**Background**

A fruit processor still peels its melons by hand, which is slow and wears out wrists. An integrator wants an enclosed, hand-loaded melon peeling machine to fit into that site and later into similar ones. An operator puts whole fruit in and takes peeled fruit out. The ends are trimmed afterwards at the cutting table.

**Goals**

- Peel 300 melons of 170 mm an hour with one operator, who needs about 8 s to unload and reload a fruit.
- Take fruit 110 to 220 mm across and 140 to 300 mm tall, up to 8 kg.
- Let the peel depth be set from 4 to 8 mm.
- Leave no more than a 65 mm wide patch of rind at each end of a round 170 mm melon.
- Let the parts that hold or cut the fruit come off without tools for the daily wash.

**Constraints**

- Volume: 25 machines a year.
- Works cost: at most 45,000 euros each.
- Room: 2.4 m wide, 2.0 m deep and 2.4 m high with all guards shut, over everything that sticks out.
- Mass: at most 600 kg.
- Floor: it falls by up to 20 mm across the machine.
- Waste: the site's peel bins are 600 mm high and roll in underneath from the front. Juice and wash water leave through a 38 mm hose.
- Supplies: 400 V three-phase, at most 1.3 kW, and air at 6 bar, all arriving at the rear.
- Environment: wet food area, hosed down daily, 2 to 60 °C.
- Safety: openings and reach distances to ISO 13857. A powered guard closes with no more than 75 N (ISO 14120).

The designer's answer:

## What the brief asks of the drives

A 170 mm melon needs about 18 turns if each turn advances 10.2 mm along the rind. At 187 rpm that takes 5.8 s. Closing the guard, clamping, swinging the knife in and undoing all three adds 4.3 s, so a cycle is 10.1 s plus 8 s of hand time.

The spindle gets 15 N·m. At the equator of a 110 mm fruit that is 15 / 0.055 = 273 N, so I design for 300 N of cutting force. The clamp pushes with up to 754 N (40 mm bore at 6 bar). With 8 kg of fruit, the spindle carries about 830 N.

## Layout, from the bins upwards

| Choice | Taken | Rejected, and why |
|---|---|---|
| Stations | Two, side by side | One: 3,600 / 18.1 = 199 fruit an hour |
| Spindle | Upright | Level: 8 kg must be held by hand while the clamp closes |
| Loading guard | Shutter sliding sideways | Rising leaf: would reach 1,702 + 372 = 2,074 mm, through the roof of a 2,000 mm frame, and drops when air fails |
| Clamp drive | Air cylinder | Electric screw: two more servos and drives, against the cost aim |
| Contour following | Sprung head on an air-loaded arm | Driven tilt: two more motors and a way to measure the fruit |

The 600 mm bins set the heights. The front rail's underside is at 690 mm, with the drip tray, peel slides and sloping deck above it. The lower fruit holder ends up at 1,250 mm and the loading sill at 1,330 mm. That is high for an 8 kg fruit, and I accept it to let peel fall straight into the bins. No machine may therefore go out without a platform for the operator, which moves aside when bins are changed.

A splash wall separates the wet front from the guide rods, the clamp and knife-arm cylinders and the servos. A divider separates the stations. Each shutter has its own safety switch, so one station can be loaded while the other peels.

## Holding the fruit without jamming the clamp

Five spikes on a 32 mm circle carry the torque: 15 / (5 × 0.016) = 188 N each. Whether a ripe fruit holds them without tearing is to be tested; if not, they must be longer. The upper spikes are short cones, so they release the fruit as the clamp rises.

The clamp cylinder stands 250 mm from the spindle axis, out of the fruit's way. Its push therefore tries to tip the slide. Two bush levels 292 mm apart take 754 × 250 / 292 = 646 N each. With friction of 0.15, they cost about a quarter of the push. A single plate with 16 mm bushes would jam. The 12 mm clamp arm sees 754 N × 185 mm over a 69 × 12 section, about 84 MPa.

## Bringing the blade close to the holders

The rind left at the ends depends on how near the knife gets to the axis. The holder is 44 mm across, the gap 2 mm, and the edge stands 24 mm from the head's tilt axis, so that axis stops 48 mm from the spindle's. On a 170 mm melon peeled 6 mm deep, the head reaches acos(48 / 103) = 62° of latitude. The curved blade cuts 8.7° further, which leaves a patch of 170 × cos 70.9° = 56 mm. A 60 mm holder would leave 70 mm.

The blade is an arch of 19 mm outside radius. Passes 10.2 mm apart leave ridges of 10.2² / (8 × 19) = 0.7 mm. A shoe just ahead of the edge sets the depth from 3 to 10 mm.

## Force needed and force given

| Axis | Needs | Gets |
|---|---|---|
| Spindle | Rind cutting torque, to be tested | 370 W, 2.5 N·m × 7.5 × 0.85 = 16 N·m, rated 15 |
| Clamp | Hold the fruit against 15 N·m | 500 N at 4 bar, before friction |
| Knife carriage | About 65 N of weight, plus cutting | 0.64 N·m on a 10 mm lead: about 360 N |
| Knife arm | 30 to 50 N at the blade, assumed | 188 N × 65 mm / 226 mm = 54 N at mid swing, 50 N at the ends, before friction: no margin, so the need must be measured and a 25 mm bore fitted if it nears 50 N |
| Shutter | No more than 75 N | 12 mm bore at 6 bar: 68 N |

The ball screw can run backwards under the carriage's weight, so its servo has a brake. Check valves hold the clamp when air is lost.

## Seeing in, but not reaching in

The side doors have 26 mm slots. ISO 13857 wants 850 mm behind these, and the knife comes within 300 mm. Slots of 20 mm would pass, but juice would fly out. Clear panes therefore cover the slots of the doors and both front guards. The rear guard, behind the splash wall, keeps open 20 mm slots.

The lower guard leaves 40 mm beside each front post, where its brackets and switches sit. Below these, a hand could pass, and ISO 13857 wants 850 mm behind such a gap too. A strip welded to each post therefore narrows it to 18 mm. The strip's foot folds back to the drip tray, so that no hand comes up behind it.

## Pieces at 25 machines a year

No piece repays a mould or a press tool. Both stations use the same pieces, which doubles the batches.

| Pieces | Material | Process and what it asks |
|---|---|---|
| Frame | 304 square tube | Sawn, drilled, TIG welded; closed rivet nuts keep tubes sealed |
| Guards, deck, trays, shutters, cabinet | 304 sheet, 1 to 2 mm; cabinet rim 4 mm | Laser and brake; inside bend radius equals thickness |
| Station plates | 304, 12 mm | Laser blanks; seats bored in one set-up |
| Housings | 304 | Turned; bearing seats share a chucking |
| Shafts, holders, knife heads | 316 | Turned or milled; bearing or seal seats ground |
| Blades, tilt pins | 420 | Hardened and ground |
| Tilt springs | 301 spring steel | Wound |
| Carriage blocks, shoes, shields | Acetal | Milled or laser-cut |
| Panes | Polycarbonate | Routed; wide holes for heat growth |
| Box cheeks, rest block | HDPE | Milled |

To save mass, only the posts, cross rails and column beam have 2.5 mm walls. Other rails have 2 mm, and the roof is 1.2 mm.

Gearmotors, servos, ball screws, cylinders, bearings, seals, valves, switches and switchgear are bought.

## Cables and hoses

Cables drop to a comb, make a drip loop and rise through glands in the floor of the rear cabinet. Motor cables run unbroken to their drives. Valve terminals sit under a roof hood, and hoses drop from there into the dry zone. The carriage's hoses hang in a loop that takes up its travel.

## Assembly and service

1. Weld the frame, set the rivet nuts and fit the feet.
2. Shim each column plumb. Slide the bench-built knife and clamp axes in from the front, then dowel them once they run free.
3. Hang the gearmotors and drop in the spindle cartridges.
4. Fit deck, walls, tray, shutters, lower guard, roof and cabinet.
5. Fit the doors, operator box and upper guard.

Two screws hold each gearmotor when its spindle cartridge is lifted out. Holders and knife heads come off by pulling a ball-detent pin.

## Check against the brief

| Target | Verdict |
|---|---|
| 300 an hour | Met by calculation: 2 × 3,600 / 18.1 = 398; hand time to be tested |
| Fruit size and 8 kg | Met: 100 to 400 mm between holder faces, 290 mm arch; a 300 mm fruit carried level over the sill clears the upper spikes by 11 mm |
| Peel 4 to 8 mm | Met: 3 to 10 mm setting; the widest fruit gets about 1 mm less |
| End patch 65 mm | Met: 56 mm |
| Tool-free removal | Met for holders and knife heads |
| 2.4 × 2.0 × 2.4 m | Met by the machine: 2.10 × 1.72 × 2.11 m; to be checked with the operator's platform, which may add 0.28 m of depth at most |
| 600 kg | Met on estimate: 450 kg planned, near 520 kg when the pieces are added up, without the platform and skirt, which may add 80 kg at most; to be weighed |
| Floor fall 20 mm | Met: M20 levelling feet with 45 mm of travel left above their plugs |
| Bins 600 mm, hose 38 mm | Met: lowest point 678 mm, 38 mm spigot; the clearance of the added skirt or chute over the bins is to be checked on a sloping floor |
| 400 V, air at 6 bar, from the rear | Met: both inlets are at the rear; the 230 V servo drives also need a neutral, which the buyer must confirm |
| 1.3 kW | To be tested: the spindle motors alone draw about 2 × 370 / 0.7 = 1,060 W, and the 24 V supply up to 240 W; with the servos that can pass 1,300 W, so the inverters must cap the spindles' power |
| Wet, 2 to 60 °C | To be tested; drives and motors are commonly rated for air of 40 °C, so the buyer must say whether 60 °C is air or wash water. If air, they need derating and the cabinet a cooler |
| ISO 14120, 75 N | Met: 68 N with the regulator locked at 6 bar; 75 N would take 6.6 bar |
| ISO 13857 | Missed at the peel outlets, below |
| 45,000 euros | Not costed: the parts list has yet to be priced; served by air drives, passive tilt, untooled sheet metal and twin stations |

Weak spots:

- The open peel outlets give less distance than ISO 13857 asks. Before release, a skirt or chute must close the space between the outlets and the 600 mm bins to a slot of 20 mm or less, under which they still roll in, and a safety switch must stop the stations while a bin is away, as an arm could then reach up to the knives. This needs the width, depth and rim of the site's bins. The floor's fall alone can use up the 20 mm, so the skirt's height must be set at each bin.
- The operator's platform has to be worked out: its height, its tread and how it moves aside, with no more than 0.28 m of added depth. The model still lacks it, the skirt or chute and the bin switch.
- With fruit under about 176 mm tall, the top of the clamp's passage in the splash wall is uncovered, by 36 mm with a 140 mm fruit. A second, sliding leaf must cover it, as a taller shield would hit the roof.
- Nothing centres the fruit. The operator does it by eye. If trials show uneven peel, the holder needs a centring guide.
- The 2 mm blade gap is set by hand at the arm cylinder's rod eye, so a 2 mm gauge must go with each machine.

design.py (build123d, millimetres) builds the pieces and their assembly, and ends with product, the parts list, where each made piece names the folder of its shop programs. Its other words: bodies: what moves as one, the first standing still; joins: how the copies of a body hold; joints: a tree, each at 0 in the pose drawn; stops: copies that meet at the end of a range; loops: pins that close a linkage; couples: gears, screws, belts and cables; springs: their two ends; cables: drawn only; order: each copy with the way it comes from, and how far; show: about six seconds of the product at work; carries: the load of its use; yearly: how many are made in a year; spec: the ratings, loads, sizes and flows of such a product; drives: what moves each axis; tools: tool points with their payload; tolerances: datums, sizes and fits that matter, by piece. Part 1 of 5:

FILE: design.py
"""Two-station melon peeler in a guarded stainless cell.

At each station the fruit stands on a spindle (A1) under a pneumatic clamp (A2). A carriage (A3) runs down beside it with
a swinging arm (A4), whose tilting head (A5) follows the rind with an arched blade. A shutter closes the loading arch.
"""
import math
from collections import defaultdict
from contextlib import contextmanager

from build123d import *


# ---- Stock, fits and threads
THIN, SHEET, TAB, PLATE = 1.5, 2, 6, 12
SEAT_DEPTH = 4  # blind seats that locate the rods
TIGHT = 0.01  # k6 under a bearing's inner ring, K7 round its outer one
OVERSIZE = 0.08  # of polymer bushes, and of grooved pins over their grooves
BUSH_PLAY = 0.08  # what a bush keeps on its shaft once it is pressed in
LEAD_IN, REAM_RUN_OUT = 0.5, 0.5
SQUEEZED = 0.85  # what is left of a flat seal's thickness
PITCH = {3: 0.5, 4: 0.7, 5: 0.8, 6: 1, 8: 1.25, 10: 1.5, 20: 2.5}
CLEAR = {4: 4.5, 5: 5.5, 6: 6.6, 8: 9, 10: 11}  # ISO 273 medium
NUT_HOLE, NUT_L, NUT_THREAD = {5: 7, 6: 9}, 22, (5, 19)  # blind rivet nuts, threaded only behind their grip
WASHER_T, SMALL_WASHER_T = 1.6, 1.2  # ISO 7093
WIDE = {4: 5, 5: 6, 6: 7.5, 8: 10}  # holes that meet a weldment or lie across a bend
SHIM = 3  # packs of 1.5 to 4.5, picked at assembly, take up the welded frame's errors

# ---- Frame
WIDTH, DEPTH, HEIGHT = 1540, 1500, 2000
TUBE, TUBE_WALL = 60, 2.5  # the posts, the cross rails and the column beam; the other rails have the light wall
LIGHT_TUBE, LIGHT_WALL = 40, 2
POST_X, INNER_X = (WIDTH - TUBE) / 2, WIDTH / 2 - TUBE
FRONT_Y, REAR_Y = TUBE / 2, DEPTH - TUBE / 2
PLUG_Z, PLUG_T, PLUG_SIZE = 85, 20, 58
POST_Z = PLUG_Z + PLUG_T
FRONT_RAIL_Z, LOW_RAIL_Z, MID_RAIL_Z, TOP_RAIL_Z = 720, 820, 1016, HEIGHT - TUBE / 2
CABINET_RAIL_Z = 1165
SHUTTER_BEAM_Y, BASE_BEAM_Y, COLUMN_BEAM_Y, CABLE_RAIL_Y = 100, 472, 652, 1030
PAD_SIZE, PAD_PITCH = (150, 40), 110
FOOT_D, FOOT_H = 90, 36

# ---- Upper guard
STATION_X = 290
GUARD_W, GUARD_Z0, GUARD_Z1, GUARD_Y = 1400, 1290, 1992, 40
ARCH_SHEET_Y, ARCH_W, ARCH_TOP = 35, 290, 1702
TOP_SLOTS = dict(length=186, height=26, pitch=237, columns=5, rise=55, rows=4, first=1738, stagger=-78)
TOP_PANE_Z = TOP_SLOTS["first"] + (TOP_SLOTS["rows"] - 1) * TOP_SLOTS["rise"] / 2
TOP_PANE_SIZE, RIB_NOTCH_W, MAGNET_NOTCH_W, PANE_NOTCH_DEPTH = (1270, 228), 12, 64, 16
STUD_COLUMNS, STUD_PITCH, PANE_HOLE = 5, 300, 11  # weld studs for this pane and the doors'
PANE_STUD_L, PANE_SEAT_D, PANE_GAP = 12, 20, 2  # their bases hold the panes off the sheet, so that wash water runs out
NOTCH_DEPTH = 8  # drain gaps between the stitch welds
TOP_NOTCHES = [(175, 175), (505, 175)]  # middle, length
SIDE_NOTCHES = [(1500, 160), (1822, 160)]
SILL_NOTCHES = [(0, 165), (530, 115)]
HANDLE_PITCH, HANDLE_RISE, HANDLE_D = 140, 45, 20
UPPER_HANDLE = (530, 1447)
REST_SIZE, REST_Z, REST_PITCH, REST_R = (116, 55, 25), 1672, 80, 4
STRIP_X, STRIP_SCREW_Z = 128, (1437, 1615)
STRIP_W, STRIP_T, STRIP_Z = 20, 22, (1332, 1662)
RIB_X, RIB_TOP = (-445, 0, 445), 1720
PEG_X, PEG_D, PEG_HOLE, HANGER_Z, STUD_HOLE = 692, 8, 10, 1935, 8.2
PEG_ROOT, PEG_H, PEG_CONE = 12, 12, 8

# ---- Lower guard
FLAP_W, FLAP_Z0, FLAP_Z1, FLAP_Y, FLAP_DEPTH = 1340, 783, 1258, 70, 35
FLAP_SLOTS = dict(length=245, height=46, pitch=347, columns=4, rise=108, rows=3, first=908)
FLAP_PANE_Z = FLAP_SLOTS["first"] + (FLAP_SLOTS["rows"] - 1) * FLAP_SLOTS["rise"] / 2
FLAP_PANE_SIZE, FLAP_PANE_PITCH, FLAP_PANE_HOLE = (1280, 316), (300, 286), 8.5
STUD_RECESS_D, STUD_RECESS_H = 10, 1  # in that pane, for the rims of its weld studs
BOLT_NOTCH = 20  # in its lower edge, for the handles' bolts and their socket
LOWER_HANDLE = (260, 868)
FLAP_PIVOT_Y, FLAP_PIVOT_Z, FLAP_SWING, FLAP_BUSH_BORE = 90, 1235, 112, 8.2
BRACKET_W, BRACKET_Y, BRACKET_Z, COUNTERBORE = 36, (20, 102), (1186, GUARD_Z0), (11, 7)
BRACKET_SCREWS = [(FRONT_Y + 8, 1228), (FRONT_Y + 8, 1256)]
STOP_Z = 872
OPEN_STOP_D, OPEN_STOP_L, OPEN_STOP_ROOT, OPEN_STOP_REACH = 10, 30, 16, 50
LUG_X, LUG_W, LUG_H = -650, 24, 20
DAMPER_FOOT, DAMPER_HEAD = (117.5, STOP_Z + PLATE / 2 + LUG_H), (FLAP_Y + SHEET + LUG_H, 1185)
SWITCH_SIZE, SWITCH_PITCH = (40, 95, 36), 70
FLAP_SWITCH_Y, FLAP_SWITCH_Z = 45, 1137
TARGET_PITCH, UPPER_SWITCH_Y, FLAP_SWITCH_REACH = 40, 82, 52
STAY_R, STAY_PIN, STAY_HOLE, STAY_ENTRY = 40, 8, 9, 8
POST_STRIP_W, POST_STRIP_Y, POST_STRIP_Z, POST_STRIP_FOOT = 34, TUBE - 2 * TUBE_WALL, (800, 1070), 47  # at the rear of the post's flat face
POST_STRIP_HOLE = (18, 903)  # diameter, height; the flap switch's plug passes it

# ---- Side doors
DOOR_Y0, DOOR_Y1, DOOR_Z0, DOOR_Z1, DOOR_DEPTH = 66, 1434, 790, 1935, 20
DOOR_X = WIDTH / 2 + DOOR_DEPTH
DOOR_SLOTS = dict(length=160, height=26, pitch=196, columns=6, rise=53, rows=18, first=892, stagger=-60)
DOOR_PANE_Z = DOOR_SLOTS["first"] + (DOOR_SLOTS["rows"] - 1) * DOOR_SLOTS["rise"] / 2
DOOR_PANE_SIZE, DOOR_PANE_T = (1250, 994), 2
DOOR_HANDLE, LATCHES = (100, 1483), {"latch": (100, 1693), "lower latch": (100, 1075)}
DOOR_SCREWS = [(DEPTH / 2 + s * 590, 1887) for s in (-1, 1)]  # a head in each top corner
HINGE_REACH, HINGE_Z, DOOR_SWING = 16, (1000, 1730), 194
DOOR_SWITCH_X, DOOR_SWITCH_Z, DOOR_TARGET_Y = 745, 1875, 82

# ---- Roof, valve hood and rear
ROOF_T = 1.2
ROOF_Z = HEIGHT + ROOF_T
ROOF_SCREW_X = (-690, -230, 230, 690)
HOOD_X, HOOD_Y, HOOD_SIZE = -320, 670, (690, 140, 106)
HOOD_SCREW_X = tuple(HOOD_X + s * (HOOD_SIZE[0] / 2 + 15) for s in (-1, 1))
TERMINAL_X, TERMINAL_PITCH, PORT_PITCH, PORT_Z, DROP_Y = (-480, -160), 260, 26, 2050, 719
OPEN_SLOTS = dict(height=20, rise=38)  # with no pane behind them: ISO 13857 allows 20 at 120 from what moves
REAR_SLOTS = dict(OPEN_SLOTS, length=130, pitch=160, columns=2, rows=15, first=1350)
SKIRT_SLOTS = dict(OPEN_SLOTS, length=160, pitch=196, columns=6, rows=7, first=880, stagger=-60)
REAR_POST_SCREW_Z, REAR_RAIL_SCREW_X = (900, 1400, 1900), 420
AIR_UNIT_X, AIR_UNIT_PITCH, AIR_GROMMET = -570, 160, (-570, 1280)
GROMMET_D, HOSE_HOLE = 50, 16
SAFETY_VALVE_X, SAFETY_VALVE_PITCH = (-630, -490), 100
FLOOR_Y, FLOOR_Z, FLOOR_FLANGE, FLOOR_SCREW_Y = (920, 1436), 838, 32, (980, 1380)
FLOOR_SLOTS = dict(length=170, height=20, pitch=196, columns=7, rise=38, rows=13, first=950)

# ---- Operator box and arm
BOX_X, BOX_W, BOX_Z, BOX_H, BOX_DEPTH = -1065, 292, 1588, 306, 116
BOX_Y = 6  # the left door swings past its back
BOX_FLOOR, BOX_FRONT = BOX_Z - BOX_H / 2, BOX_Y - BOX_DEPTH / 2
CHEEK_T, CHEEK_H, CHEEK_DEPTH, CHEEK_SPIGOT, CHEEK_R = 42, 320, 120, 16, 6
CHEEK_SCREW_X, CHEEK_SCREW_Y, CHEEK_SCREW_Z = (BOX_W - CHEEK_SPIGOT) / 2, 36, 110
PANEL_SIZE, DISPLAY_SIZE, PANEL_Z = (150, 170), (98, 120), 1616
PANEL_CUT_OUT, PANEL_PITCH = (118, 138), (134, 154)
BUTTON_Z, BUTTON_X, BUTTON_HOLE = 1496, (-78, -22, 28, 78), 22.5  # IEC 60947-5-1 holes
ARM_D, ARM_WALL, ARM_Z, ARM_R = 48.3, 3.2, 1020, 120
COLLAR_D, COLLAR_H, COLLAR_PCD, COLLAR_SOCKET, COLLAR_BORE = 90, 40, 64, 12, 42
CABLE_HOLE, CABLE_EXIT_Z, ARM_CABLES = 25, 920, ((8, -4), (5, 5))  # the cables' diameters and offsets

# ---- Cabinet
CABINET_W, CABINET_H, CABINET_DEPTH, CABINET_Z = 660, 690, 200, 1570
CABINET_Y, CABINET_FLOOR = DEPTH - CABINET_DEPTH, CABINET_Z - CABINET_H / 2
RIM_SIZE, RIM_OPENING, RIM_T, RIM_EAR_X = (712, 738), (630, 660), 4, 250
GASKET_W, GASKET_T = 10, 6
COVER_GAP = 0.7 * GASKET_T  # hinges and locks squeeze the gasket to this
COVER_Y, COVER_FLANGE, COVER_SWING, COVER_HINGE_PITCH = DEPTH + RIM_T + COVER_GAP + THIN, 25, 120, 440
COVER_LOCKS = [(26 - RIM_OPENING[0] / 2, s * 190) for s in (-1, 1)]
MOUNT_SIZE, MOUNT_T, MOUNT_PITCH, STANDOFF_H = (600, 630), 6, (560, 590), 16
MOUNT_Y = CABINET_Y + THIN + STANDOFF_H + MOUNT_T
DIN_Z, DIN_LENGTH, DIN_SCREW_X = (1345, 1790), 590, (-285, 0, 285)
ISOLATOR_X, ISOLATOR_PITCH, MAINS_GROMMET = 570, 160, (570, 1280)
LANES, LANE_PITCH, GLAND_Y, GLAND_SEAL_T = 19, 33, 1381, 1
COMB_Z, COMB_T, COMB_HOLE, COMB_SCREW_X = 1065, 10, 12, 250
LANE_X = [(k - (LANES - 1) / 2) * LANE_PITCH for k in range(LANES)]
VALVE_GLANDS = [(x + LANE_PITCH / 2, 1422) for x in LANE_X[:2]]
GLANDS = [(x, GLAND_Y) for x in LANE_X] + VALVE_GLANDS
DRIVE_Z, DRIVE_PITCH, MOTOR_LANE = 1550, 170, (5, 10)
INVERTER_X = [LANE_X[k] for k in MOTOR_LANE]
SERVO_DRIVE_X = [x + 2.5 * LANE_PITCH for x in INVERTER_X]

# ---- Shutters
SHUTTER_W, SHUTTER_Y, SHUTTER_Z0, SHUTTER_Z1, SHUTTER_STROKE = 320, 66, 1390, 1715, 300
SHUTTER_FLANGE = 16
WINDOW_W, WINDOW_T, WINDOW_Z, WINDOW_SCREWS = 308, 5, (1312, 1440), [(x, 1425) for x in (-120, 0, 120)]
SLIDER_Z, SLIDER_PITCH, RODLESS_X, RODLESS_PITCH = 1893, 70, STATION_X + SHUTTER_STROKE / 2, 460
LEDGE_SPACER, LEDGE_Z, LEDGE_W, LEDGE_SCREW_X, LEDGE_SCREW_Z = 25, (1292, 1330), 44, (728, 752), 1302
LEDGE_Y = TUBE + LEDGE_SPACER
LEDGE_GAP = 18  # over the lower guard: ISO 13857 allows a slot of 20 at 120 from what moves
GUIDE_SIZE, GUIDE_X, GUIDE_Z, GUIDE_SCREW_X = (340, 26, 11), 300, 1313, (-150, 0, 150)

# ---- Station, about the spindle's axis
STATION_Y = 280
BASE_Z = MID_RAIL_Z + TUBE / 2 + PLATE + SHIM
BASE_TOP = BASE_Z + PLATE
COLUMN_V = 315
BASE_PAD_U = -60
DOWEL_D, DOWEL_L, DOWEL_PITCH = 4, 20, 80
ROD_D, BUSH_D, BUSH_L, BUSH_COLLAR = 25, 28, 16, (35, 1.5)

# ---- A1, spindle
FRUIT_D, LATITUDE = 170, 62
HOLDER_Z, HOLDER_D, HOLDER_H, HOLDER_NECK = 1250, 44, 45, 30  # the neck keeps both ends of the detent pin within the head
SPIGOT_D, SPIGOT_L, HOLDER_PIN, HOLDER_PIN_HOLE, HOLDER_PIN_Z = 20, 28, 6, 6.1, 14
SPIGOT_HOLE = 6.8  # wide, so that the shoulder takes the clamp's thrust and the pin only the torque
SPIKE_D, SPIKE_H, TOP_SPIKE_H, SPIKE_ROOT, SPIKE_POINT, SPIKE_PCD, SPIKE_COUNT = 6, 15, 9, 8, 8, 32, 5
SPINDLE_D, SPINDLE_BORE, SPINDLE_BEARING_W, SPINDLE_BEARING_Z = 30, 62, 16, (2, 76)
SEAL_D, SEAL_W = 47, 7
BOSS_D, BOSS_H = 78, 110
ORING_CORD, ORING_Z, ORING_GROOVE = 2, 11, (33.3, 2.7)  # 18% of squeeze
FLANGE_D, FLANGE_PILOT, FLANGE_PCD = 120, 80, 100  # IEC 60072 FT100
HOLLOW_D, KEY_SIZE, KEY_SEAT, KEYWAY_W = 25, (50, 8, 7), 4, 7.97  # DIN 6885, keyway P9
WORM_OFFSET, WORM_Z, WORM_RATIO, MOTOR_FACE = 50, -66, 7.5, -90
MOTOR_L, MOTOR_GLAND = 265, (-265, -WORM_OFFSET, WORM_Z - 90)
GEARBOX_SCREWS, HEAD_ROOM = [(s * FLANGE_PCD / 2, 0) for s in (-1, 1)], 14  # these keep the gearmotor when the cartridge is out

# ---- A2, clamp
CLAMP_U, CLAMP_V, CLAMP_STROKE, CLAMP_OPEN_Z = -110, 225, 300, 1650
CLAMP_RODS = [(CLAMP_U + s * 55, CLAMP_V) for s in (-1, 1)]
SLIDE_POSTS = [(CLAMP_U + s * 42, 180) for s in (-1, 1)]
CLAMP_U0, CLAMP_U1, SLIDE_V0, SLIDE_V1 = CLAMP_U - 77, CLAMP_U + 77, 160, 247
HEAD_Z, CYLINDER_L, CYLINDER_E, CYLINDER_TG, CYLINDER_WH, CYLINDER_PILOT = 1905, 405, 54, 38, 30, 35  # ISO 15552, 40 bore
CLAMP_PORT_Z = (1520, 1885)
YOKE_Z, CLAMP_ARM_Z = HEAD_Z - CYLINDER_L - CYLINDER_WH - PLATE, 1750
CLAMP_NOSE_R = HOLDER_D / 2 - 1  # within the holders, so that the knife head passes it at full swing
TOOLING_HOLES = [(-30, 50), (-77, 130)]  # hold the clamp arm down on the mill
IDLER_D, IDLER_BORE, IDLER_W, IDLER_ROOM, IDLER_Z = 15, 35, 16, 24, 1708
IDLER_SEAL_D, IDLER_MOUTH = 22, -10  # a closed DIN 472 ring of 35 leaves 23.6 clear

# ---- A3, knife carriage
SCREW_U, SCREW_V, SCREW_LEAD = 70, 240, 10
KNIFE_Z0, KNIFE_Z1, KNIFE_Z = 1240, 1620, (1420, 1560)
KNIFE_RODS = [(SCREW_U + s * 60, 275) for s in (-1, 1)]
CARRIAGE_POSTS = [(SCREW_U + s * 26, 285) for s in (-1, 1)]
CARRIAGE_U0, CARRIAGE_U1, CARRIAGE_V0, CARRIAGE_V1, CARRIAGE_H = -20, 160, 245, 305, 80
POST_D, BUSH_RECESS, ROD_SLOT_W, ROD_SLOT_PLAY = 16, (36, 1.7), 25.2, 1.2
FOOT_BLOCK_Z, DRIVE_BLOCK_Z, BUFFER_H = 1158, 1690, 22
DRIVE_TOP = DRIVE_BLOCK_Z + PLATE
EDGE_SCREWS = (-55, 0, 55)
NUT_PCD, HOUSING_PCD, HOUSING_PILOT, HOUSING_H, THRUST_Z, COUPLING_Z = 38, 48, 26, 89, 3, 39
SCREW_THREAD, SCREW_TOP, SCREW_NECK = (15, 34.5), 48, 14  # the M12 x 1 thread runs 2.6 past its lock nut
NUT_SPACER_T = 1.5  # lifts the lock nut's corners over the lugs of the DIN 472 ring, which leave 19.8 clear
SCREW_PASS, KEY_WINDOW, KEY_WINDOW_Z, HOUSING_D = 21, 24, COUPLING_Z + 6, 62
SERVO_SIZE, SERVO_PILOT, SERVO_PCD, SERVO_SHAFT, SERVO_L, SERVO_PLUG_Z = 60, 50, 70, 14, 120, (60, 104)
LIMIT_OVERRUN = 3  # so far past the end of its range, the carriage reaches a limit sensor's axis
LIMIT_Z = (KNIFE_Z0 - CARRIAGE_H / 2 - TAB - LIMIT_OVERRUN, KNIFE_Z1 + CARRIAGE_H / 2 + TAB + LIMIT_OVERRUN)
LIMIT_GAP = 1  # to the edges of the carriage's stainless plates
LIMIT_REACH = COLUMN_V + PLATE - CARRIAGE_V1 - LIMIT_GAP
COLUMN_STEP = DRIVE_TOP + 14
COLUMN_WINDOW = (SCREW_U - 80, SCREW_U + 50), (MID_RAIL_Z + TUBE / 2, FOOT_BLOCK_Z - PLATE)  # under the foot block
CABLE_BRACKET_SCREWS = [(SCREW_U + s * 22, COLUMN_V + PLATE / 2) for s in (-1, 1)]
SERVO_GRIPS, HOSE_GRIPS = [(SCREW_U, 490), (SCREW_U, 520)], [(234 + 30 * k, 580) for k in range(3)]
SENSOR_BOX, SENSOR_BOX_PITCH, SOCKET_PITCH = (-25, 1440), 170, 25

# ---- A4, knife arm
PIVOT, PIVOT_D, PIVOT_BORE, PIVOT_W, PIVOT_SPAN = (118, 204), 20, 32, 7, 48
HUB_D, HUB_FLANGE, HUB_FLANGE_T, HUB_PCD = 44, 68, 8, 56
HUB_TOP, HUB_SEAL_D, HUB_SEAL_W = 38, 28, 4
ARM_T, ARM_ROOT_Y = 15, -14
KNIFE_ARM, ARM_SWING, LEVER = 226, 45, 65  # at full swing the blade lies tangent to the fruit
EDGE_REACH, HOLDER_GAP = 24, 2  # from the tilt pin's axis to the edge; from the edge to the holders at full swing, set at the rod eye
ARM_END = math.degrees(math.atan2(-PIVOT[1], -PIVOT[0]) + math.asin((HOLDER_D / 2 + HOLDER_GAP + EDGE_REACH) / math.hypot(*PIVOT)))
ARM_REST = round(ARM_END + ARM_SWING, 1)
LEVER_ANGLE = ARM_SWING / 2 - ARM_REST
LEVER_PIN = (PIVOT[0] + LEVER * math.cos(math.radians(ARM_SWING / 2)), PIVOT[1] + LEVER * math.sin(math.radians(ARM_SWING / 2)))
RAM_L, EYE_W, PIN_D, PIN_L, RAM_PORT_X = 181, 15.8, 8, 16, (17, 80)  # ISO 6432, 20 bore, 50 stroke
RAM_PIN = (LEVER_PIN[0], LEVER_PIN[1] + RAM_L)

# ---- A5, knife head: x along the arm, the fruit on -y
HEAD_L, HEAD_H, HEAD_Y0, HEAD_Y1, HEAD_BORE = 37, 36, -8, 16, 12
TILT, TILT_PIN_D, TILT_SOCKET, TILT_COLLAR = 65, 10, 28, (18, 1)
SLEEVE_L, SLEEVE_BORE, SLEEVE_FLANGE = 15.5, 9.9, 1.5
KNIFE_PIN, KNIFE_PIN_HOLE, TILT_PIN_HOLE, KNIFE_PIN_INSET = 5, 5.1, 5.8, 20
BLADE_W, BLADE_T, BEVEL, EDGE_LAND = 14, 1, 30, 0.1
BEVEL_L = (BLADE_T - EDGE_LAND) / math.tan(math.radians(BEVEL))
BLADE_X = HEAD_L - BLADE_W
ARCH_Y = HEAD_H / 2 + BLADE_T - EDGE_REACH
BLADE_SCREWS = [(BLADE_X + 6, 3), (BLADE_X + 9, 11)]  # staggered, so that the blade fits one way only
HEAD_X = KNIFE_ARM - BLADE_X
HORN_X, HORN_Y = HEAD_X - 1.5, (10, 20)
ARM_TIP = HORN_X - SLEEVE_L
TILT_PIN_L = HEAD_X + HEAD_L + TILT_COLLAR[1] - ARM_TIP
STOP_D, STOP_L, STOP_ROOT, STOP_R = 4, 14, 8, 14.5
STOP_ANGLE = TILT + math.degrees(math.asin((ARM_T + STOP_D) / 2 / STOP_R))
STOP_PIN = (STOP_R * math.cos(math.radians(STOP_ANGLE)), STOP_R * math.sin(math.radians(STOP_ANGLE)))
SHOE_W, SHOE_LEG, SHOE_WEB, SHOE_R, RAMP_L, RAMP_ANGLE = 11, 6, 6, 145, 9, 30
PEEL, PEEL_RANGE, SHOE_X = 6, (3, 10), BLADE_X - 1 - SHOE_W
THUMB_SCREW, DEPTH_SCREW = (SHOE_X + SHOE_W / 2, 11), (SHOE_X + SHOE_W / 2, -11.5)
SHOE_FACE, SHOE_HALF = PEEL - EDGE_REACH, HEAD_H / 2 + SHOE_LEG
SHOE_NOSE_Y = 2  # the centre of its round flanks, which leave a sole as wide as the cut
BAFFLE_T, BAFFLE_X, BAFFLE_Y, BAFFLE_L, BAFFLE_ANGLE = 1, 65, (-EDGE_REACH, 2), 40, 60
SPRING_WIRE, SPRING_R, SPRING_PITCH, SPRING_LEG, SPRING_PRELOAD = 1, 7.75, 2, 13, 30
SPRING_START = math.degrees(math.atan2(ARM_T / 2, HORN_Y[0]) - math.acos((SPRING_R + SPRING_WIRE / 2) / math.hypot(ARM_T / 2, HORN_Y[0])))
SPRING_END = TILT - STOP_ANGLE + math.degrees(math.acos((SPRING_R + (SPRING_WIRE + STOP_D) / 2) / STOP_R))
SPRING_WIND = (SPRING_START - SPRING_END) % 360 + 5 * 360

# ---- Deck, splash wall and waste slides
LINER_X = INNER_X - SHIM  # half the width of the sheets that lie between the side rails
WALL_Y, WALL_Z0, WALL_Z1, WALL_FLANGE = 430, 1145, 1995, 40
PASSAGE_W, CLAMP_PASSAGE, KNIFE_PASSAGE = 96, (-88, 1770), (127, 1635)  # middle, top
BLANK_W, BLANK_TOP, BLANK_PITCH = 160, CLAMP_ARM_Z - CLAMP_STROKE - 6, (138, 200)
SHIELD_W, SHIELD_T, SHIELD_V = 112, 4, 159  # its back; it runs 3.5 behind the wall
KNIFE_SHIELD_Z, UPPER_SHIELD_H, LOWER_SHIELD_H = (-460, 375), 232, 330  # the knife shield never leaves the back of the deck's upstand
SHIELD_LEAD_IN, SHIELD_LEAD_ANGLE = 3, 30  # on the lower clamp shield's foot: depth, and angle to its face
ANGLE_W, ANGLE_LEG, ANGLE_HOLE, ANGLE_PITCH = 50, 26, 17, 30
CLAMP_ANGLE_SCREWS, KNIFE_ANGLE_SCREWS = ([(u + s * ANGLE_PITCH / 2, SHIELD_V + ANGLE_HOLE) for s in (-1, 1)] for u in (CLAMP_U, PIVOT[0]))
WALL_SLOTS = dict(length=72, height=24, pitch=0, columns=1, rise=38, rows=9, first=1280)
WALL_SLOT_X, WALL_SCREW_X, WALL_SCREW_Z, WALL_GROMMET = -42, (-600, -270, 60, 310, 600), 1162, (665, 1920)
DIVIDER_Y, DIVIDER_TOP, DIVIDER_SCREW_Z, DIVIDER_SCREW_X, DIVIDER_FOOT_Y = (63, 135), (1895, 1935), (1220, 1560, 1900), 16, 110
DIVIDER_SLOTS, DIVIDER_SLOT_Y = {**WALL_SLOTS, "length": 240}, 280
PANE_T, PANE_Z, PANE_SCREW_Z, PANE_LAP = 3, (1232, 1632), (1246, 1618), 6
DECK_SLOPE, DECK_Z, DECK_L, DECK_UPSTAND, DECK_SKIRT, DECK_SCREW_Y = 4, 1133, 308, 40, 135, (160, 405)
DECK = Location((0, WALL_Y + THIN - SHEET + 2 * SHEET * math.sin(math.radians(DECK_SLOPE)), DECK_Z), (DECK_SLOPE, 0, 0))
DECK_SEAL_T, DECK_RING_D, DECK_RING_H = 3, 129, 15
DECK_SPINDLE_Y = (STATION_Y - DECK.position.Y) / math.cos(math.radians(DECK_SLOPE)) + (SHEET + DECK_RING_H + DECK_SEAL_T / 2) * math.tan(math.radians(DECK_SLOPE))
WASTE_U, WASTE_W, WASTE_Y, ISLAND_R = 90, 200, (-292, -190), 76  # the peel leaves the baffle between u = 10 and 130
SLIDE_DROP, SLIDE_RISE, SLIDE_CHEEK, SLIDE_WING = 320, 190, 56, 24
TRAY_T, TRAY_L, TRAY_H, TRAY_SCREW_Y, TRAY_CROSS_FALL = 1, 800, 105, (250, 850), 0.5
TRAY = Location((0, 116, 728), (4, TRAY_CROSS_FALL, 0))
OUTLET_SIZE, OUTLET_Y, OUTLET_COLLAR_H = (230, 150), 105, 30
DRAIN_D, DRAIN_L, DRAIN_AT = 38, 45, (678, 28)  # for a 38 hose

UP, DOWN, RIGHT, LEFT, REAR, FRONT = (0, 0, 1), (0, 0, -1), (1, 0, 0), (-1, 0, 0), (0, 1, 0), (0, -1, 0)
ORIGIN, SIDES = (0, 0, 0), (-1, 1)
STANDING = (Align.CENTER, Align.CENTER, Align.MIN)
CUT = Mode.SUBTRACT


# ================================================================ Features

def aim(at, z, x=None):
    """The place at a point whose z axis runs along z."""
    if x is None:
        x = REAR if abs(Vector(z).X) > 0.9 else RIGHT
    return Plane(origin=Vector(at), x_dir=x, z_dir=z).location


def within(place, point):
    """A point of the product, in the coordinates of the piece that stands at place."""
    return (place.inverse() * Pos(point)).position


def polar(radius, angle, about=(0, 0)):
    return (about[0] + radius * math.cos(math.radians(angle)), about[1] + radius * math.sin(math.radians(angle)))


def bolt_circle(pcd, about=(0, 0), first=45):
    return [polar(pcd / 2, first + 90 * k, about) for k in range(4)]


def across(pitch, about=(0, 0)):
    return [(about[0] + s * pitch / 2, about[1]) for s in SIDES]


def upright(pitch, about=(0, 0)):
    return [(about[0], about[1] + s * pitch / 2) for s in SIDES]


def corners(pitch, about=(0, 0)):
    return [p for q in across(pitch[0], about) for p in upright(pitch[1], q)]


def level(points, z):
    return [(x, y, z) for x, y in points]


def block(x, y, z, radius=0, mode=Mode.ADD):
    """A block between pairs of coordinates, its upright corners rounded."""
    with BuildSketch(Plane.XY.offset(min(z))) as plan:
        with Locations((sum(x) / 2, sum(y) / 2)):
            Rectangle(abs(x[1] - x[0]), abs(y[1] - y[0]))
        if radius:
            fillet(plan.vertices(), radius)
    extrude(plan.sketch, abs(z[1] - z[0]), mode=mode)


def span(size, middle=0):
    return (middle - size / 2, middle + size / 2)


def rounds(d, points, way, length, mode=Mode.ADD):
    with Locations(*[aim(p, way) for p in points]):
        Cylinder(d / 2, length, align=STANDING, mode=mode)


def drill(d, points, way, depth):
    rounds(d, points, way, depth, CUT)


def blind(d, points, way, depth, core, run_out):
    """Blind holes: d to depth, then the drill's core for the run-out, and its point."""
    drill(d, points, way, depth)
    drill(core, points, way, depth + run_out)
    with Locations(*[aim(p, way) * Pos(0, 0, depth + run_out) for p in points]):
        Cone(core / 2, 0, 0.3 * core, align=STANDING, mode=CUT)


def tap(m, points, way, depth):
    blind(m, points, way, depth, round(m - PITCH[m] + 0.01, 1), 3 * PITCH[m])


def ream(d, points, way, depth):
    blind(d, points, way, depth, d - 0.2, REAM_RUN_OUT)


def turned(*rows, mode=Mode.ADD):
    """A body about z through corners (diameter, z) or (diameter, z, chamfer)."""
    spots = [Vector(row[0] / 2, row[1]) for row in rows]
    outline = []
    for k, (row, spot) in enumerate(zip(rows, spots)):
        neighbours = (spots[k - 1], spots[(k + 1) % len(spots)])
        outline += [spot + (n - spot).normalized() * row[2] for n in neighbours] if len(row) > 2 else [spot]
    with BuildSketch(Plane.XZ) as half:
        Polygon(*outline)
    revolve(half.sketch, Axis.Z, mode=mode)


def flange(start, end, t, *legs):
    """Folds on the edge of a sheet that lies from z = 0 to t, left of start to end. Legs are (angle, straight length);
    a positive angle folds up, at an inside radius of t."""
    start, end = Vector(start), Vector(end)
    along = (end - start).normalized()
    with BuildSketch(Plane(start + Vector(0, 0, t / 2), x_dir=along.cross(Vector(UP)), z_dir=-along)) as section:
        at, heading = (0, 0), 0
        for angle, length in legs:
            inward = math.copysign(90, angle)
            centre = polar(1.5 * t, heading + inward, at)
            inner, outer = ([polar(r, heading - inward + f * angle, centre) for f in (0, 0.5, 1)] for r in (t, 2 * t))
            heading += angle
            with BuildLine():
                ThreePointArc(*inner)
                Polyline(inner[2], polar(length, heading, inner[2]), polar(length, heading, outer[2]), outer[2])
                ThreePointArc(*outer)
                Line(outer[0], inner[0])
            make_face()
            at = polar(length, heading, polar(1.5 * t, heading - inward, centre))
    extrude(section.sketch, (end - start).length, dir=along)


def tray(x, y, depth, t, end_lip=0):
    """A sheet with four folded edges, by its outside sizes; a negative depth folds down. The ends may get outward lips."""
    x0, x1, y0, y1 = x[0] + 2 * t, x[1] - 2 * t, y[0] + 2 * t, y[1] - 2 * t
    block((x0, x1), (y0, y1), (0, t))
    fold = math.copysign(90, depth)
    side = [(fold, abs(depth) - 2 * t)]
    end = [(fold, abs(depth) - 4 * t), (-fold, end_lip)] if end_lip else side
    flange((x0, y0), (x1, y0), t, *side)
    flange((x1, y0), (x1, y1), t, *end)
    flange((x1, y1), (x0, y1), t, *side)
    flange((x0, y1), (x0, y0), t, *end)


def slots(middle, t, length, height, pitch, columns, rise, rows, first, stagger=0):
    """Rows of round-ended slots through a sheet, every other row set over."""
    spots = [(middle + (c - (columns - 1) / 2) * pitch + (-1) ** r * stagger / 2, first + r * rise) for r in range(rows) for c in range(columns)]
    with BuildSketch() as pattern:
        with Locations(*spots):
            SlotOverall(length, height)
    extrude(pattern.sketch, t, mode=CUT)


def square_tube(plane, length, size=TUBE, wall=TUBE_WALL):
    with BuildSketch(plane) as section:
        RectangleRounded(size, size, 2 * wall)
        RectangleRounded(size - 2 * wall, size - 2 * wall, wall, mode=CUT)
    extrude(section.sketch, length)


def wall_holes(d, points, face, size=TUBE):
    """Holes through one wall of a square tube, from points in its middle plane."""
    drill(d, points, face, size)


# ================================================================ Frame

GUARD_SCREW_X = span(2 * REAR_RAIL_SCREW_X)
RIM_SCREW_X = span(2 * RIM_EAR_X)
RODLESS_SCREW_X = [x for s in SIDES for x in span(RODLESS_PITCH, s * RODLESS_X)]
TERMINAL_SCREW_X = [x for middle in TERMINAL_X for x in span(TERMINAL_PITCH, middle)]
SAFETY_VALVE_SCREW_X = [x for middle in SAFETY_VALVE_X for x in span(SAFETY_VALVE_PITCH, middle)]


def front_post_nuts(side):
    return [(6, [(0, y - FRONT_Y, z) for y, z in BRACKET_SCREWS], (-side, 0, 0)),
            (5, [(0, y - FRONT_Y, z) for y, z in upright(SWITCH_PITCH, (FLAP_SWITCH_Y, FLAP_SWITCH_Z))], (-side, 0, 0)),
            (5, [(side * (DOOR_SWITCH_X - POST_X), 0, z) for z in span(SWITCH_PITCH, DOOR_SWITCH_Z)], REAR),
            (6, [(side * (x - POST_X), 0, LEDGE_SCREW_Z) for x in LEDGE_SCREW_X], REAR)]


def rail_nuts(m, places, face, middle=0):
    return (m, [(x - middle, 0, 0) for x in places], face)


# Closed rivet nuts, which keep the tubes sealed: thread, points in the tube's middle plane, face
RIVET_NUTS = {
    "Left front post": front_post_nuts(-1),
    "Right front post": front_post_nuts(1),
    "Rear post": [(6, [(0, 0, z) for z in REAR_POST_SCREW_Z], REAR)],
    "Low side rail": [rail_nuts(6, TRAY_SCREW_Y + FLOOR_SCREW_Y, UP, DEPTH / 2)],
    "Mid side rail": [rail_nuts(6, DECK_SCREW_Y, UP, DEPTH / 2)],
    "Top side rail": [rail_nuts(6, [WALL_Y + WALL_FLANGE / 2], UP, DEPTH / 2)],
    "Rear low rail": [rail_nuts(6, GUARD_SCREW_X, REAR)],
    "Cabinet rail": [rail_nuts(6, GUARD_SCREW_X + RIM_SCREW_X + span(AIR_UNIT_PITCH, AIR_UNIT_X) + span(ISOLATOR_PITCH, ISOLATOR_X), REAR),
                     rail_nuts(6, SAFETY_VALVE_SCREW_X, FRONT)],
    "Rear top rail": [rail_nuts(6, GUARD_SCREW_X + RIM_SCREW_X, REAR), rail_nuts(6, ROOF_SCREW_X, UP)],
    "Column beam": [rail_nuts(6, [*ROOF_SCREW_X[2:], *HOOD_SCREW_X, *TERMINAL_SCREW_X], UP)],
    "Shutter beam": [rail_nuts(6, ROOF_SCREW_X, UP), rail_nuts(6, RODLESS_SCREW_X, DOWN),
                     (5, level(across(SWITCH_PITCH, (0, UPPER_SWITCH_Y - SHUTTER_BEAM_Y)), 0), DOWN)],
    "Cable rail": [rail_nuts(6, span(2 * COMB_SCREW_X), FRONT)],
}


def nut_holes(piece):
    for m, points, face in RIVET_NUTS.get(piece, []):
        wall_holes(NUT_HOLE[m], points, face)


def post_tube(piece):
    square_tube(Plane.XY.offset(POST_Z), HEIGHT - SHEET - POST_Z)
    nut_holes(piece)


def make_left_front_post():
    with BuildPart() as post:
        post_tube("Left front post")
        wall_holes(CABLE_HOLE, [(0, 0, ARM_Z)], LEFT)
        wall_holes(CABLE_HOLE, [(0, 0, CABLE_EXIT_Z)], REAR)
    return post.part


def make_right_front_post():
    with BuildPart() as post:
        post_tube("Right front post")
    return post.part


def make_rear_post():
    with BuildPart() as post:
        post_tube("Rear post")
    return post.part


def frame_rail(piece, length=2 * INNER_X, size=TUBE, wall=LIGHT_WALL):
    """A rail along x."""
    with BuildPart() as rail:
        square_tube(Plane.YZ.offset(-length / 2), length, size, wall)
        nut_holes(piece)
    return rail.part


def make_low_side_rail():
    return frame_rail("Low side rail", DEPTH - 2 * TUBE)


def make_mid_side_rail():
    return frame_rail("Mid side rail", DEPTH - 2 * TUBE)


def make_top_side_rail():
    return frame_rail("Top side rail", DEPTH - 2 * TUBE)


def make_cross_rail():
    return frame_rail("Cross rail", wall=TUBE_WALL)


def make_rear_low_rail():
    return frame_rail("Rear low rail")


def make_cabinet_rail():
    return frame_rail("Cabinet rail")


def make_rear_top_rail():
    return frame_rail("Rear top rail")


def make_column_beam():
    return frame_rail("Column beam", wall=TUBE_WALL)


def make_shutter_beam():
    return frame_rail("Shutter beam")


def make_cable_rail():
    return frame_rail("Cable rail", size=LIGHT_TUBE)


def make_post_cap():
    with BuildPart() as cap:
        block(span(PLUG_SIZE), span(PLUG_SIZE), (0, SHEET), 5)
    return cap.part


def make_leg_plug():
    with BuildPart() as plug:
        block(span(PLUG_SIZE), span(PLUG_SIZE), (0, PLUG_T), 5)
        drill(20, [ORIGIN], UP, PLUG_T)
    return plug.part


def make_beam_pad():
    with BuildPart() as pad:
        block(span(PAD_SIZE[0]), span(PAD_SIZE[1]), (0, PLATE), 10)
        drill(8, across(PAD_PITCH), UP, PLATE)
    return pad.part


def make_guard_cradle():
    """A fork on the post for the upper guard's hanger stud."""
    gap = 13.6
    with BuildPart() as cradle:
        block(span(28), (-30, 14), (0, TAB), 3)
        with BuildSketch():
            with Locations((0, 12)):
                SlotOverall(40, gap, rotation=90)
        extrude(amount=TAB, mode=CUT)
    return cradle.part


def make_latch_keeper():
    with BuildPart() as keeper:
        block((0, 26), span(50), (0, TAB), 2)
    return keeper.part


def make_guard_stop():
    """Reaches from the post's back round behind the lower guard."""
    reach, face = POST_X - FLAP_W / 2 + 20, FLAP_Y + FLAP_DEPTH - TUBE
    with BuildPart() as stop:
        with BuildSketch() as plan:
            Polygon((-20, 0), (20, 0), (20, face), (reach, face), (reach, face + 25), (-20, face + 25))
            fillet(plan.vertices().filter_by(lambda v: v.Y > 0), 5)
        extrude(amount=PLATE / 2, both=True)
    return stop.part


def make_post_strip():
    """Narrows the gap between a front post and the lower guard. Its foot folds back to the drip tray, so that no hand comes up behind it;
    the flap switch's cable runs through its hole."""
    (x0, x1), z0 = span(POST_STRIP_W), POST_STRIP_Z[0] + 2 * SHEET
    with BuildPart() as strip:
        block((x0, x1), (z0, POST_STRIP_Z[1]), (0, SHEET))
        flange((x0, z0), (x1, z0), SHEET, (-90, POST_STRIP_FOOT - SHEET))
        drill(POST_STRIP_HOLE[0], [(0, POST_STRIP_HOLE[1])], UP, SHEET)
    return strip.part


def make_damper_lug():
    """It stands on y = -LUG_H."""
    with BuildPart() as lug:
        with BuildSketch() as outline:
            with Locations((0, -LUG_H)):
                Rectangle(LUG_W, LUG_H + LUG_W / 2, align=(Align.CENTER, Align.MIN))
            fillet(outline.vertices().group_by(Axis.Y)[-1], 8)
        extrude(amount=PLATE)
        drill(6, [ORIGIN], UP, PLATE)
    return lug.part


def make_cable_comb():
    with BuildPart() as comb:
        block(span(LANES * LANE_PITCH + 20), (MID_RAIL_Z - 15, COMB_Z + 20), (0, COMB_T), 8)
        drill(COMB_HOLE, [(x, COMB_Z) for x in LANE_X], UP, COMB_T)
        drill(WIDE[6], across(2 * COMB_SCREW_X, (0, MID_RAIL_Z)), UP, COMB_T)
    return comb.part


# ================================================================ Operator box

ARM_RUN, ARM_RISE = -WIDTH / 2 - BOX_X, BOX_FLOOR - COLLAR_H + COLLAR_SOCKET - ARM_Z


def make_operator_arm():
    with BuildPart() as arm:
        with BuildLine():
            FilletPolyline(ORIGIN, (-ARM_RUN, 0, 0), (-ARM_RUN, 0, ARM_RISE), radius=ARM_R)
        with BuildSketch(Plane.YZ):
            Circle(ARM_D / 2)
            Circle(ARM_D / 2 - ARM_WALL, mode=CUT)
        sweep()
    return arm.part


def make_arm_collar():
    socket, bore = ARM_D + 0.3, COLLAR_BORE
    with BuildPart() as collar:
        turned((socket, 0, LEAD_IN), (58, 0), (COLLAR_D, 16), (COLLAR_D, COLLAR_H, 1), (bore, COLLAR_H, 1), (bore, COLLAR_SOCKET), (socket, COLLAR_SOCKET))
        tap(8, level(bolt_circle(COLLAR_PCD), COLLAR_H), DOWN, 13)
    return collar.part


def make_box_shell():
    """Front, top and floor in one U; the front's inner face lies on z = 0."""
    half, middle = BOX_H / 2 - 2 * SHEET, SHEET - BOX_DEPTH / 2
    x0, x1 = span(BOX_W)
    leg = (-90, BOX_DEPTH - 3 * SHEET)
    panel, collar = (0, PANEL_Z - BOX_Z), middle + BOX_Y - FRONT_Y
    with BuildPart() as shell:
        block((x0, x1), (-half, half), (0, SHEET))
        flange((x0, -half), (x1, -half), SHEET, leg)
        flange((x1, half), (x0, half), SHEET, leg)
        block(span(PANEL_CUT_OUT[0]), span(PANEL_CUT_OUT[1], panel[1]), (0, SHEET), 3, CUT)
        drill(CLEAR[4], corners(PANEL_PITCH, panel), UP, SHEET)
        drill(BUTTON_HOLE, [(x, BUTTON_Z - BOX_Z) for x in BUTTON_X], UP, SHEET)
        drill(WIDE[5], [(x, -BOX_H / 2, z) for x, z in corners((2 * CHEEK_SCREW_X, 2 * CHEEK_SCREW_Y), (0, middle))], REAR, BOX_H)
        drill(BUTTON_HOLE, [(0, 0, middle)], REAR, BOX_H)
        drill(COLLAR_BORE, [(0, 0, collar)], FRONT, BOX_H)
        drill(CLEAR[8], [(x, 0, z) for x, z in bolt_circle(COLLAR_PCD, (0, collar))], FRONT, BOX_H)
    return shell.part


def make_box_back():
    with BuildPart() as back:
        block(span(BOX_W - 1), span(BOX_H), (0, SHEET), 2)
        drill(WIDE[5], corners((2 * CHEEK_SCREW_X, 2 * CHEEK_SCREW_Z)), UP, SHEET)
    return back.part


def make_box_cheek():
    """x is its height, y its depth; the shell wraps the spigot, which stands on z = 0."""
    high, deep = BOX_H - 2 * SHEET, BOX_DEPTH - 2 * SHEET
    screw_z = CHEEK_SPIGOT / 2
    with BuildPart() as cheek:
        block(span(CHEEK_H), span(CHEEK_DEPTH), (-CHEEK_T, 0), 10)
        fillet(cheek.edges().group_by(Axis.Z)[0], CHEEK_R)
        block(span(high), (0.5 - deep / 2, deep / 2), (0, CHEEK_SPIGOT), 4)
        for s in SIDES:
            tap(5, [(s * high / 2, y, screw_z) for y in span(2 * CHEEK_SCREW_Y)], (-s, 0, 0), 16)
        tap(5, [(x, deep / 2, screw_z) for x in span(2 * CHEEK_SCREW_Z)], FRONT, 16)
    return cheek.part


# ================================================================ Guards; sheets are drawn flat, y being the height above the floor

GUARD_H, GUARD_MID = GUARD_Z1 - GUARD_Z0, (GUARD_Z0 + GUARD_Z1) / 2
UPPER_TARGET = (0, 1932)


def mitred_tube(length):
    """A side of the upper guard's frame, along x, its outer face down."""
    square_tube(Plane.YZ.offset(-length / 2), length, LIGHT_TUBE, LIGHT_WALL)
    for s in SIDES:
        split(bisect_by=Plane((s * (length - LIGHT_TUBE) / 2, 0, 0), z_dir=(s, 0, 1)), keep=Keep.BOTTOM)


def make_guard_top_rail():
    with BuildPart() as rail:
        mitred_tube(GUARD_W)
    return rail.part


def make_guard_sill():
    with BuildPart() as sill:
        mitred_tube(GUARD_W)
        drill(PEG_HOLE, [(x, 0, -LIGHT_TUBE / 2) for x in span(2 * PEG_X)], UP, 2 * LIGHT_WALL)
    return sill.part


def make_guard_stile():
    with BuildPart() as stile:
        mitred_tube(GUARD_H)
        wall_holes(STUD_HOLE, [(HANGER_Z - GUARD_MID, 0, 0)], DOWN)
    return stile.part


def make_hanger_stud():
    with BuildPart() as stud:
        turned((0, -6), (8, -6, LEAD_IN), (8, 0), (13, 0), (13, 9, 1), (0, 9))
    return stud.part

def make_arch_sheet():
    half, z0, z1 = GUARD_W / 2 - LIGHT_TUBE, GUARD_Z0 + LIGHT_TUBE, GUARD_Z1 - LIGHT_TUBE
    with BuildPart() as sheet:
        with BuildSketch():
            with Locations((0, GUARD_MID)):
                Rectangle(2 * half, z1 - z0)
            with Locations(*across(2 * STATION_X, (0, z0))):
                SlotOverall(2 * (ARCH_TOP - z0), ARCH_W, rotation=90, mode=CUT)
            for z, notches in ((z1, TOP_NOTCHES), (z0, SILL_NOTCHES)):
                for x, length in notches:
                    with Locations(*across(2 * x, (0, z))):
                        SlotOverall(length, 2 * NOTCH_DEPTH, mode=CUT)
            for z, length in SIDE_NOTCHES:
                with Locations(*across(2 * half, (0, z))):
                    SlotOverall(length, 2 * NOTCH_DEPTH, rotation=90, mode=CUT)
        extrude(amount=SHEET)
        slots(0, SHEET, **TOP_SLOTS)
        drill(CLEAR[6], handle_screws(UPPER_HANDLE), UP, SHEET)
        drill(WIDE[5], across(REST_PITCH, (0, REST_Z)) + [(s * STRIP_X, z) for s in SIDES for z in STRIP_SCREW_Z], UP, SHEET)
        drill(CLEAR[4], across(TARGET_PITCH, UPPER_TARGET), UP, SHEET)
    return sheet.part


def pane_studs(pattern, rows, every):
    """About the middle of a field of slots: rows of studs on its webs, so many rows of slots apart."""
    return [((c - (STUD_COLUMNS - 1) / 2) * STUD_PITCH, (r - (rows - 1) / 2) * every * pattern["rise"]) for r in range(rows) for c in range(STUD_COLUMNS)]


TOP_STUDS, DOOR_STUDS = pane_studs(TOP_SLOTS, rows=2, every=2), pane_studs(DOOR_SLOTS, rows=4, every=6)


def make_top_pane():
    """Shuts the upper guard's slots to hands, and is notched round its ribs and magnet; its wide holes let it grow in hot wash."""
    low, high = span(TOP_PANE_SIZE[1])
    with BuildPart() as pane:
        block(span(TOP_PANE_SIZE[0]), (low, high), (0, PANE_T), 8)
        for x in RIB_X:
            block(span(RIB_NOTCH_W, x), span(2 * PANE_NOTCH_DEPTH, low), (0, PANE_T), 5, CUT)
        block(span(MAGNET_NOTCH_W, UPPER_TARGET[0]), span(2 * PANE_NOTCH_DEPTH, high), (0, PANE_T), 5, CUT)
        drill(PANE_HOLE, TOP_STUDS, UP, PANE_T)
    return pane.part


def handle_screws(handle):
    return [p for s in SIDES for p in across(HANDLE_PITCH, (s * handle[0], handle[1]))]


def make_rest_block():
    """The blue block on the pier between the arches."""
    with BuildPart() as rest:
        block(span(REST_SIZE[0]), span(REST_SIZE[1]), (0, REST_SIZE[2]), 14)
        fillet(rest.edges().group_by(Axis.Z)[-1], REST_R)
        tap(5, across(REST_PITCH), UP, 16)
    return rest.part


def make_closing_strip():
    """Fills the gap between the guard and the shutter's leading edge; x is the height."""
    with BuildPart() as strip:
        block(STRIP_Z, span(STRIP_W), (0, STRIP_T), 5)
        drill(5, [(z, 0) for z in STRIP_SCREW_Z], UP, STRIP_T)
    return strip.part


def make_closing_rib():
    """Stands on the guard's back, and shuts the gap to a shutter's trailing edge or to the divider; x is the height."""
    with BuildPart() as rib:
        block((STRIP_Z[0], RIB_TOP), (0, STRIP_T), span(SHEET))
    return rib.part


FLAP_TARGET_X = FLAP_W / 2 - 16


def make_lower_guard():
    with BuildPart() as guard:
        tray(span(FLAP_W), (FLAP_Z0, FLAP_Z1), -FLAP_DEPTH, SHEET)
        slots(0, SHEET, **FLAP_SLOTS)
        drill(CLEAR[6], handle_screws(LOWER_HANDLE), UP, SHEET)
        drill(CLEAR[4], corners((2 * FLAP_TARGET_X, TARGET_PITCH), (0, FLAP_SWITCH_Z)), UP, SHEET)
        drill(14, [(-FLAP_W / 2, FLAP_PIVOT_Z, FLAP_Y + SHEET - FLAP_PIVOT_Y)], RIGHT, FLAP_W)
        drill(STAY_HOLE, [(0, FLAP_PIVOT_Z - STAY_R, FLAP_Y + SHEET - FLAP_PIVOT_Y)], RIGHT, FLAP_W)
    return guard.part


FLAP_STUDS = [p for k in range(-2, 3) for p in upright(FLAP_PANE_PITCH[1], (k * FLAP_PANE_PITCH[0], FLAP_PANE_Z))]


def make_flap_pane():
    """Shuts all of the lower guard's slots to hands and juice; its wide holes let it grow in hot wash."""
    low, high = span(FLAP_PANE_SIZE[1], FLAP_PANE_Z)
    with BuildPart() as pane:
        block(span(FLAP_PANE_SIZE[0]), (low, high), (0, WINDOW_T), 8)
        for x, _ in handle_screws(LOWER_HANDLE):
            block(span(BOLT_NOTCH, x), span(2 * BOLT_NOTCH, low), (0, WINDOW_T), 8, CUT)
        drill(FLAP_PANE_HOLE, FLAP_STUDS, UP, WINDOW_T)
        drill(STUD_RECESS_D, level(FLAP_STUDS, WINDOW_T), DOWN, STUD_RECESS_H)
    return pane.part


def on_flap(y, z, swing):
    """Where a point of the shut lower guard lies once that has swung open so far."""
    dy, dz = y - FLAP_PIVOT_Y, z - FLAP_PIVOT_Z
    return polar(math.hypot(dy, dz), math.degrees(math.atan2(dz, dy)) - swing, (FLAP_PIVOT_Y, FLAP_PIVOT_Z))


OPEN_STOP = on_flap(FLAP_Y - OPEN_STOP_D / 2, FLAP_PIVOT_Z - OPEN_STOP_REACH, FLAP_SWING)


def corner_bracket(side):
    """Carries the upper guard on a peg, and the lower guard's pivot and open stop; z = 0 lies on the post, x runs to the rear."""
    face, inward = -side * BRACKET_W, (0, 0, side)
    with BuildPart() as bracket:
        block(BRACKET_Y, BRACKET_Z, (0, face), 5)
        drill(CLEAR[6], level(BRACKET_SCREWS, face), inward, BRACKET_W)
        drill(COUNTERBORE[0], level(BRACKET_SCREWS, face), inward, COUNTERBORE[1])
        tap(6, [(FLAP_PIVOT_Y, FLAP_PIVOT_Z, face)], inward, 13)
        ream(PEG_D, [(GUARD_Y, GUARD_Z0, -side * (INNER_X - PEG_X))], FRONT, PEG_ROOT)
        ream(OPEN_STOP_D, [(*OPEN_STOP, face)], inward, OPEN_STOP_ROOT)
        if side > 0:  # the stay's pin rides on this face all the way, and springs in here
            ream(STAY_HOLE, [(*on_flap(FLAP_PIVOT_Y, FLAP_PIVOT_Z - STAY_R, FLAP_SWING), face)], inward, STAY_ENTRY + 2)
    return bracket.part


def make_left_corner_bracket():
    return corner_bracket(-1)


def make_right_corner_bracket():
    return corner_bracket(1)


FLAP_GAP = INNER_X - BRACKET_W - FLAP_W / 2


def make_flap_bush():
    bore, collar, length = FLAP_BUSH_BORE, FLAP_GAP - 0.8, PIN_L - FLAP_GAP - 0.8
    with BuildPart() as bush:
        turned((bore, -collar), (22, -collar, LEAD_IN), (22, 0), (13.7, 0), (13.7, length, 1), (bore, length))
    return bush.part


def side_door(side):
    """x runs to the rear."""
    with BuildPart() as door:
        tray((DOOR_Y0, DOOR_Y1), (DOOR_Z0, DOOR_Z1), -side * DOOR_DEPTH, SHEET)
        slots(DEPTH / 2, SHEET, **DOOR_SLOTS)
        drill(CLEAR[6], upright(HANDLE_PITCH, DOOR_HANDLE) + DOOR_SCREWS, UP, SHEET)
        drill(CLEAR[4], upright(TARGET_PITCH, (DOOR_TARGET_Y, DOOR_SWITCH_Z)), UP, SHEET)
        drill(16.3, LATCHES.values(), UP, SHEET)
    return door.part


def make_left_door():
    return side_door(-1)


def make_right_door():
    return side_door(1)


def make_door_pane():
    """Shuts all of a side door's slots to hands and juice; its wide holes let it grow in hot wash."""
    with BuildPart() as pane:
        block(span(DOOR_PANE_SIZE[0]), span(DOOR_PANE_SIZE[1]), (0, DOOR_PANE_T), 8)
        drill(PANE_HOLE, DOOR_STUDS, UP, DOOR_PANE_T)
    return pane.part


def make_latch_cam():
    with BuildPart() as cam:
        with BuildSketch():
            with Locations((11, 0)):
                SlotOverall(44, 22)
            Rectangle(8.2, 8.2, mode=CUT)
        extrude(amount=4)
    return cam.part


ROOF_SCREWS = [(x, y) for y in (SHUTTER_BEAM_Y, REAR_Y) for x in ROOF_SCREW_X] + [(x, COLUMN_BEAM_Y) for x in ROOF_SCREW_X[2:]]
PORT_X = [k * PORT_PITCH for k in range(-4, 5)]  # shutter supply, bus, two each for shutter, clamp and arm, switched supply
HOSE_DROPS = [(middle + x, DROP_Y) for middle in TERMINAL_X for x in PORT_X]


def make_roof():
    with BuildPart() as roof:
        block(span(WIDTH - 10), (SHUTTER_BEAM_Y - TUBE / 2, DEPTH - 5), (0, ROOF_T), 5)
        drill(WIDE[6], ROOF_SCREWS + [(x, COLUMN_BEAM_Y) for x in (*HOOD_SCREW_X, *TERMINAL_SCREW_X)], UP, ROOF_T)
        drill(HOSE_HOLE, HOSE_DROPS, UP, ROOF_T)
    return roof.part


def make_top_cover():
    with BuildPart() as hood:
        tray(span(HOOD_SIZE[0]), span(HOOD_SIZE[1]), -HOOD_SIZE[2], THIN, end_lip=26)
        drill(WIDE[6], [(x - HOOD_X, COLUMN_BEAM_Y - HOOD_Y) for x in HOOD_SCREW_X], DOWN, HOOD_SIZE[2])
    return hood.part


REAR_SCREWS = [(x, z) for x in span(2 * POST_X) for z in REAR_POST_SCREW_Z] + [(x, z) for x in GUARD_SCREW_X for z in (LOW_RAIL_Z, CABINET_RAIL_Z, TOP_RAIL_Z)]


def make_rear_guard():
    with BuildPart() as guard:
        block(span(WIDTH - 16), (LOW_RAIL_Z - 22, TOP_RAIL_Z + 22), (0, THIN), 5)
        block(span(RIM_SIZE[0] + 8), (CABINET_RAIL_Z - 20, HEIGHT), (0, THIN), 5, CUT)
        for s in SIDES:
            slots(s * (INNER_X + RIM_SIZE[0] / 2) / 2, THIN, **REAR_SLOTS)
        slots(0, THIN, **SKIRT_SLOTS)
        drill(WIDE[6], REAR_SCREWS + across(AIR_UNIT_PITCH, (AIR_UNIT_X, CABINET_RAIL_Z)) + across(ISOLATOR_PITCH, (ISOLATOR_X, CABINET_RAIL_Z)), UP, THIN)
        drill(GROMMET_D, [AIR_GROMMET, MAINS_GROMMET], UP, THIN)
    return guard.part


def make_floor_guard():
    """Shuts the drive bay from below, behind the drip tray, and lets wash water through."""
    with BuildPart() as guard:
        tray(span(2 * LINER_X), FLOOR_Y, -FLOOR_FLANGE, TRAY_T)
        slots(0, TRAY_T, **FLOOR_SLOTS)
        drill(WIDE[6], [(-INNER_X, y, LOW_RAIL_Z - FLOOR_Z) for y in FLOOR_SCREW_Y], RIGHT, 2 * INNER_X)
    return guard.part
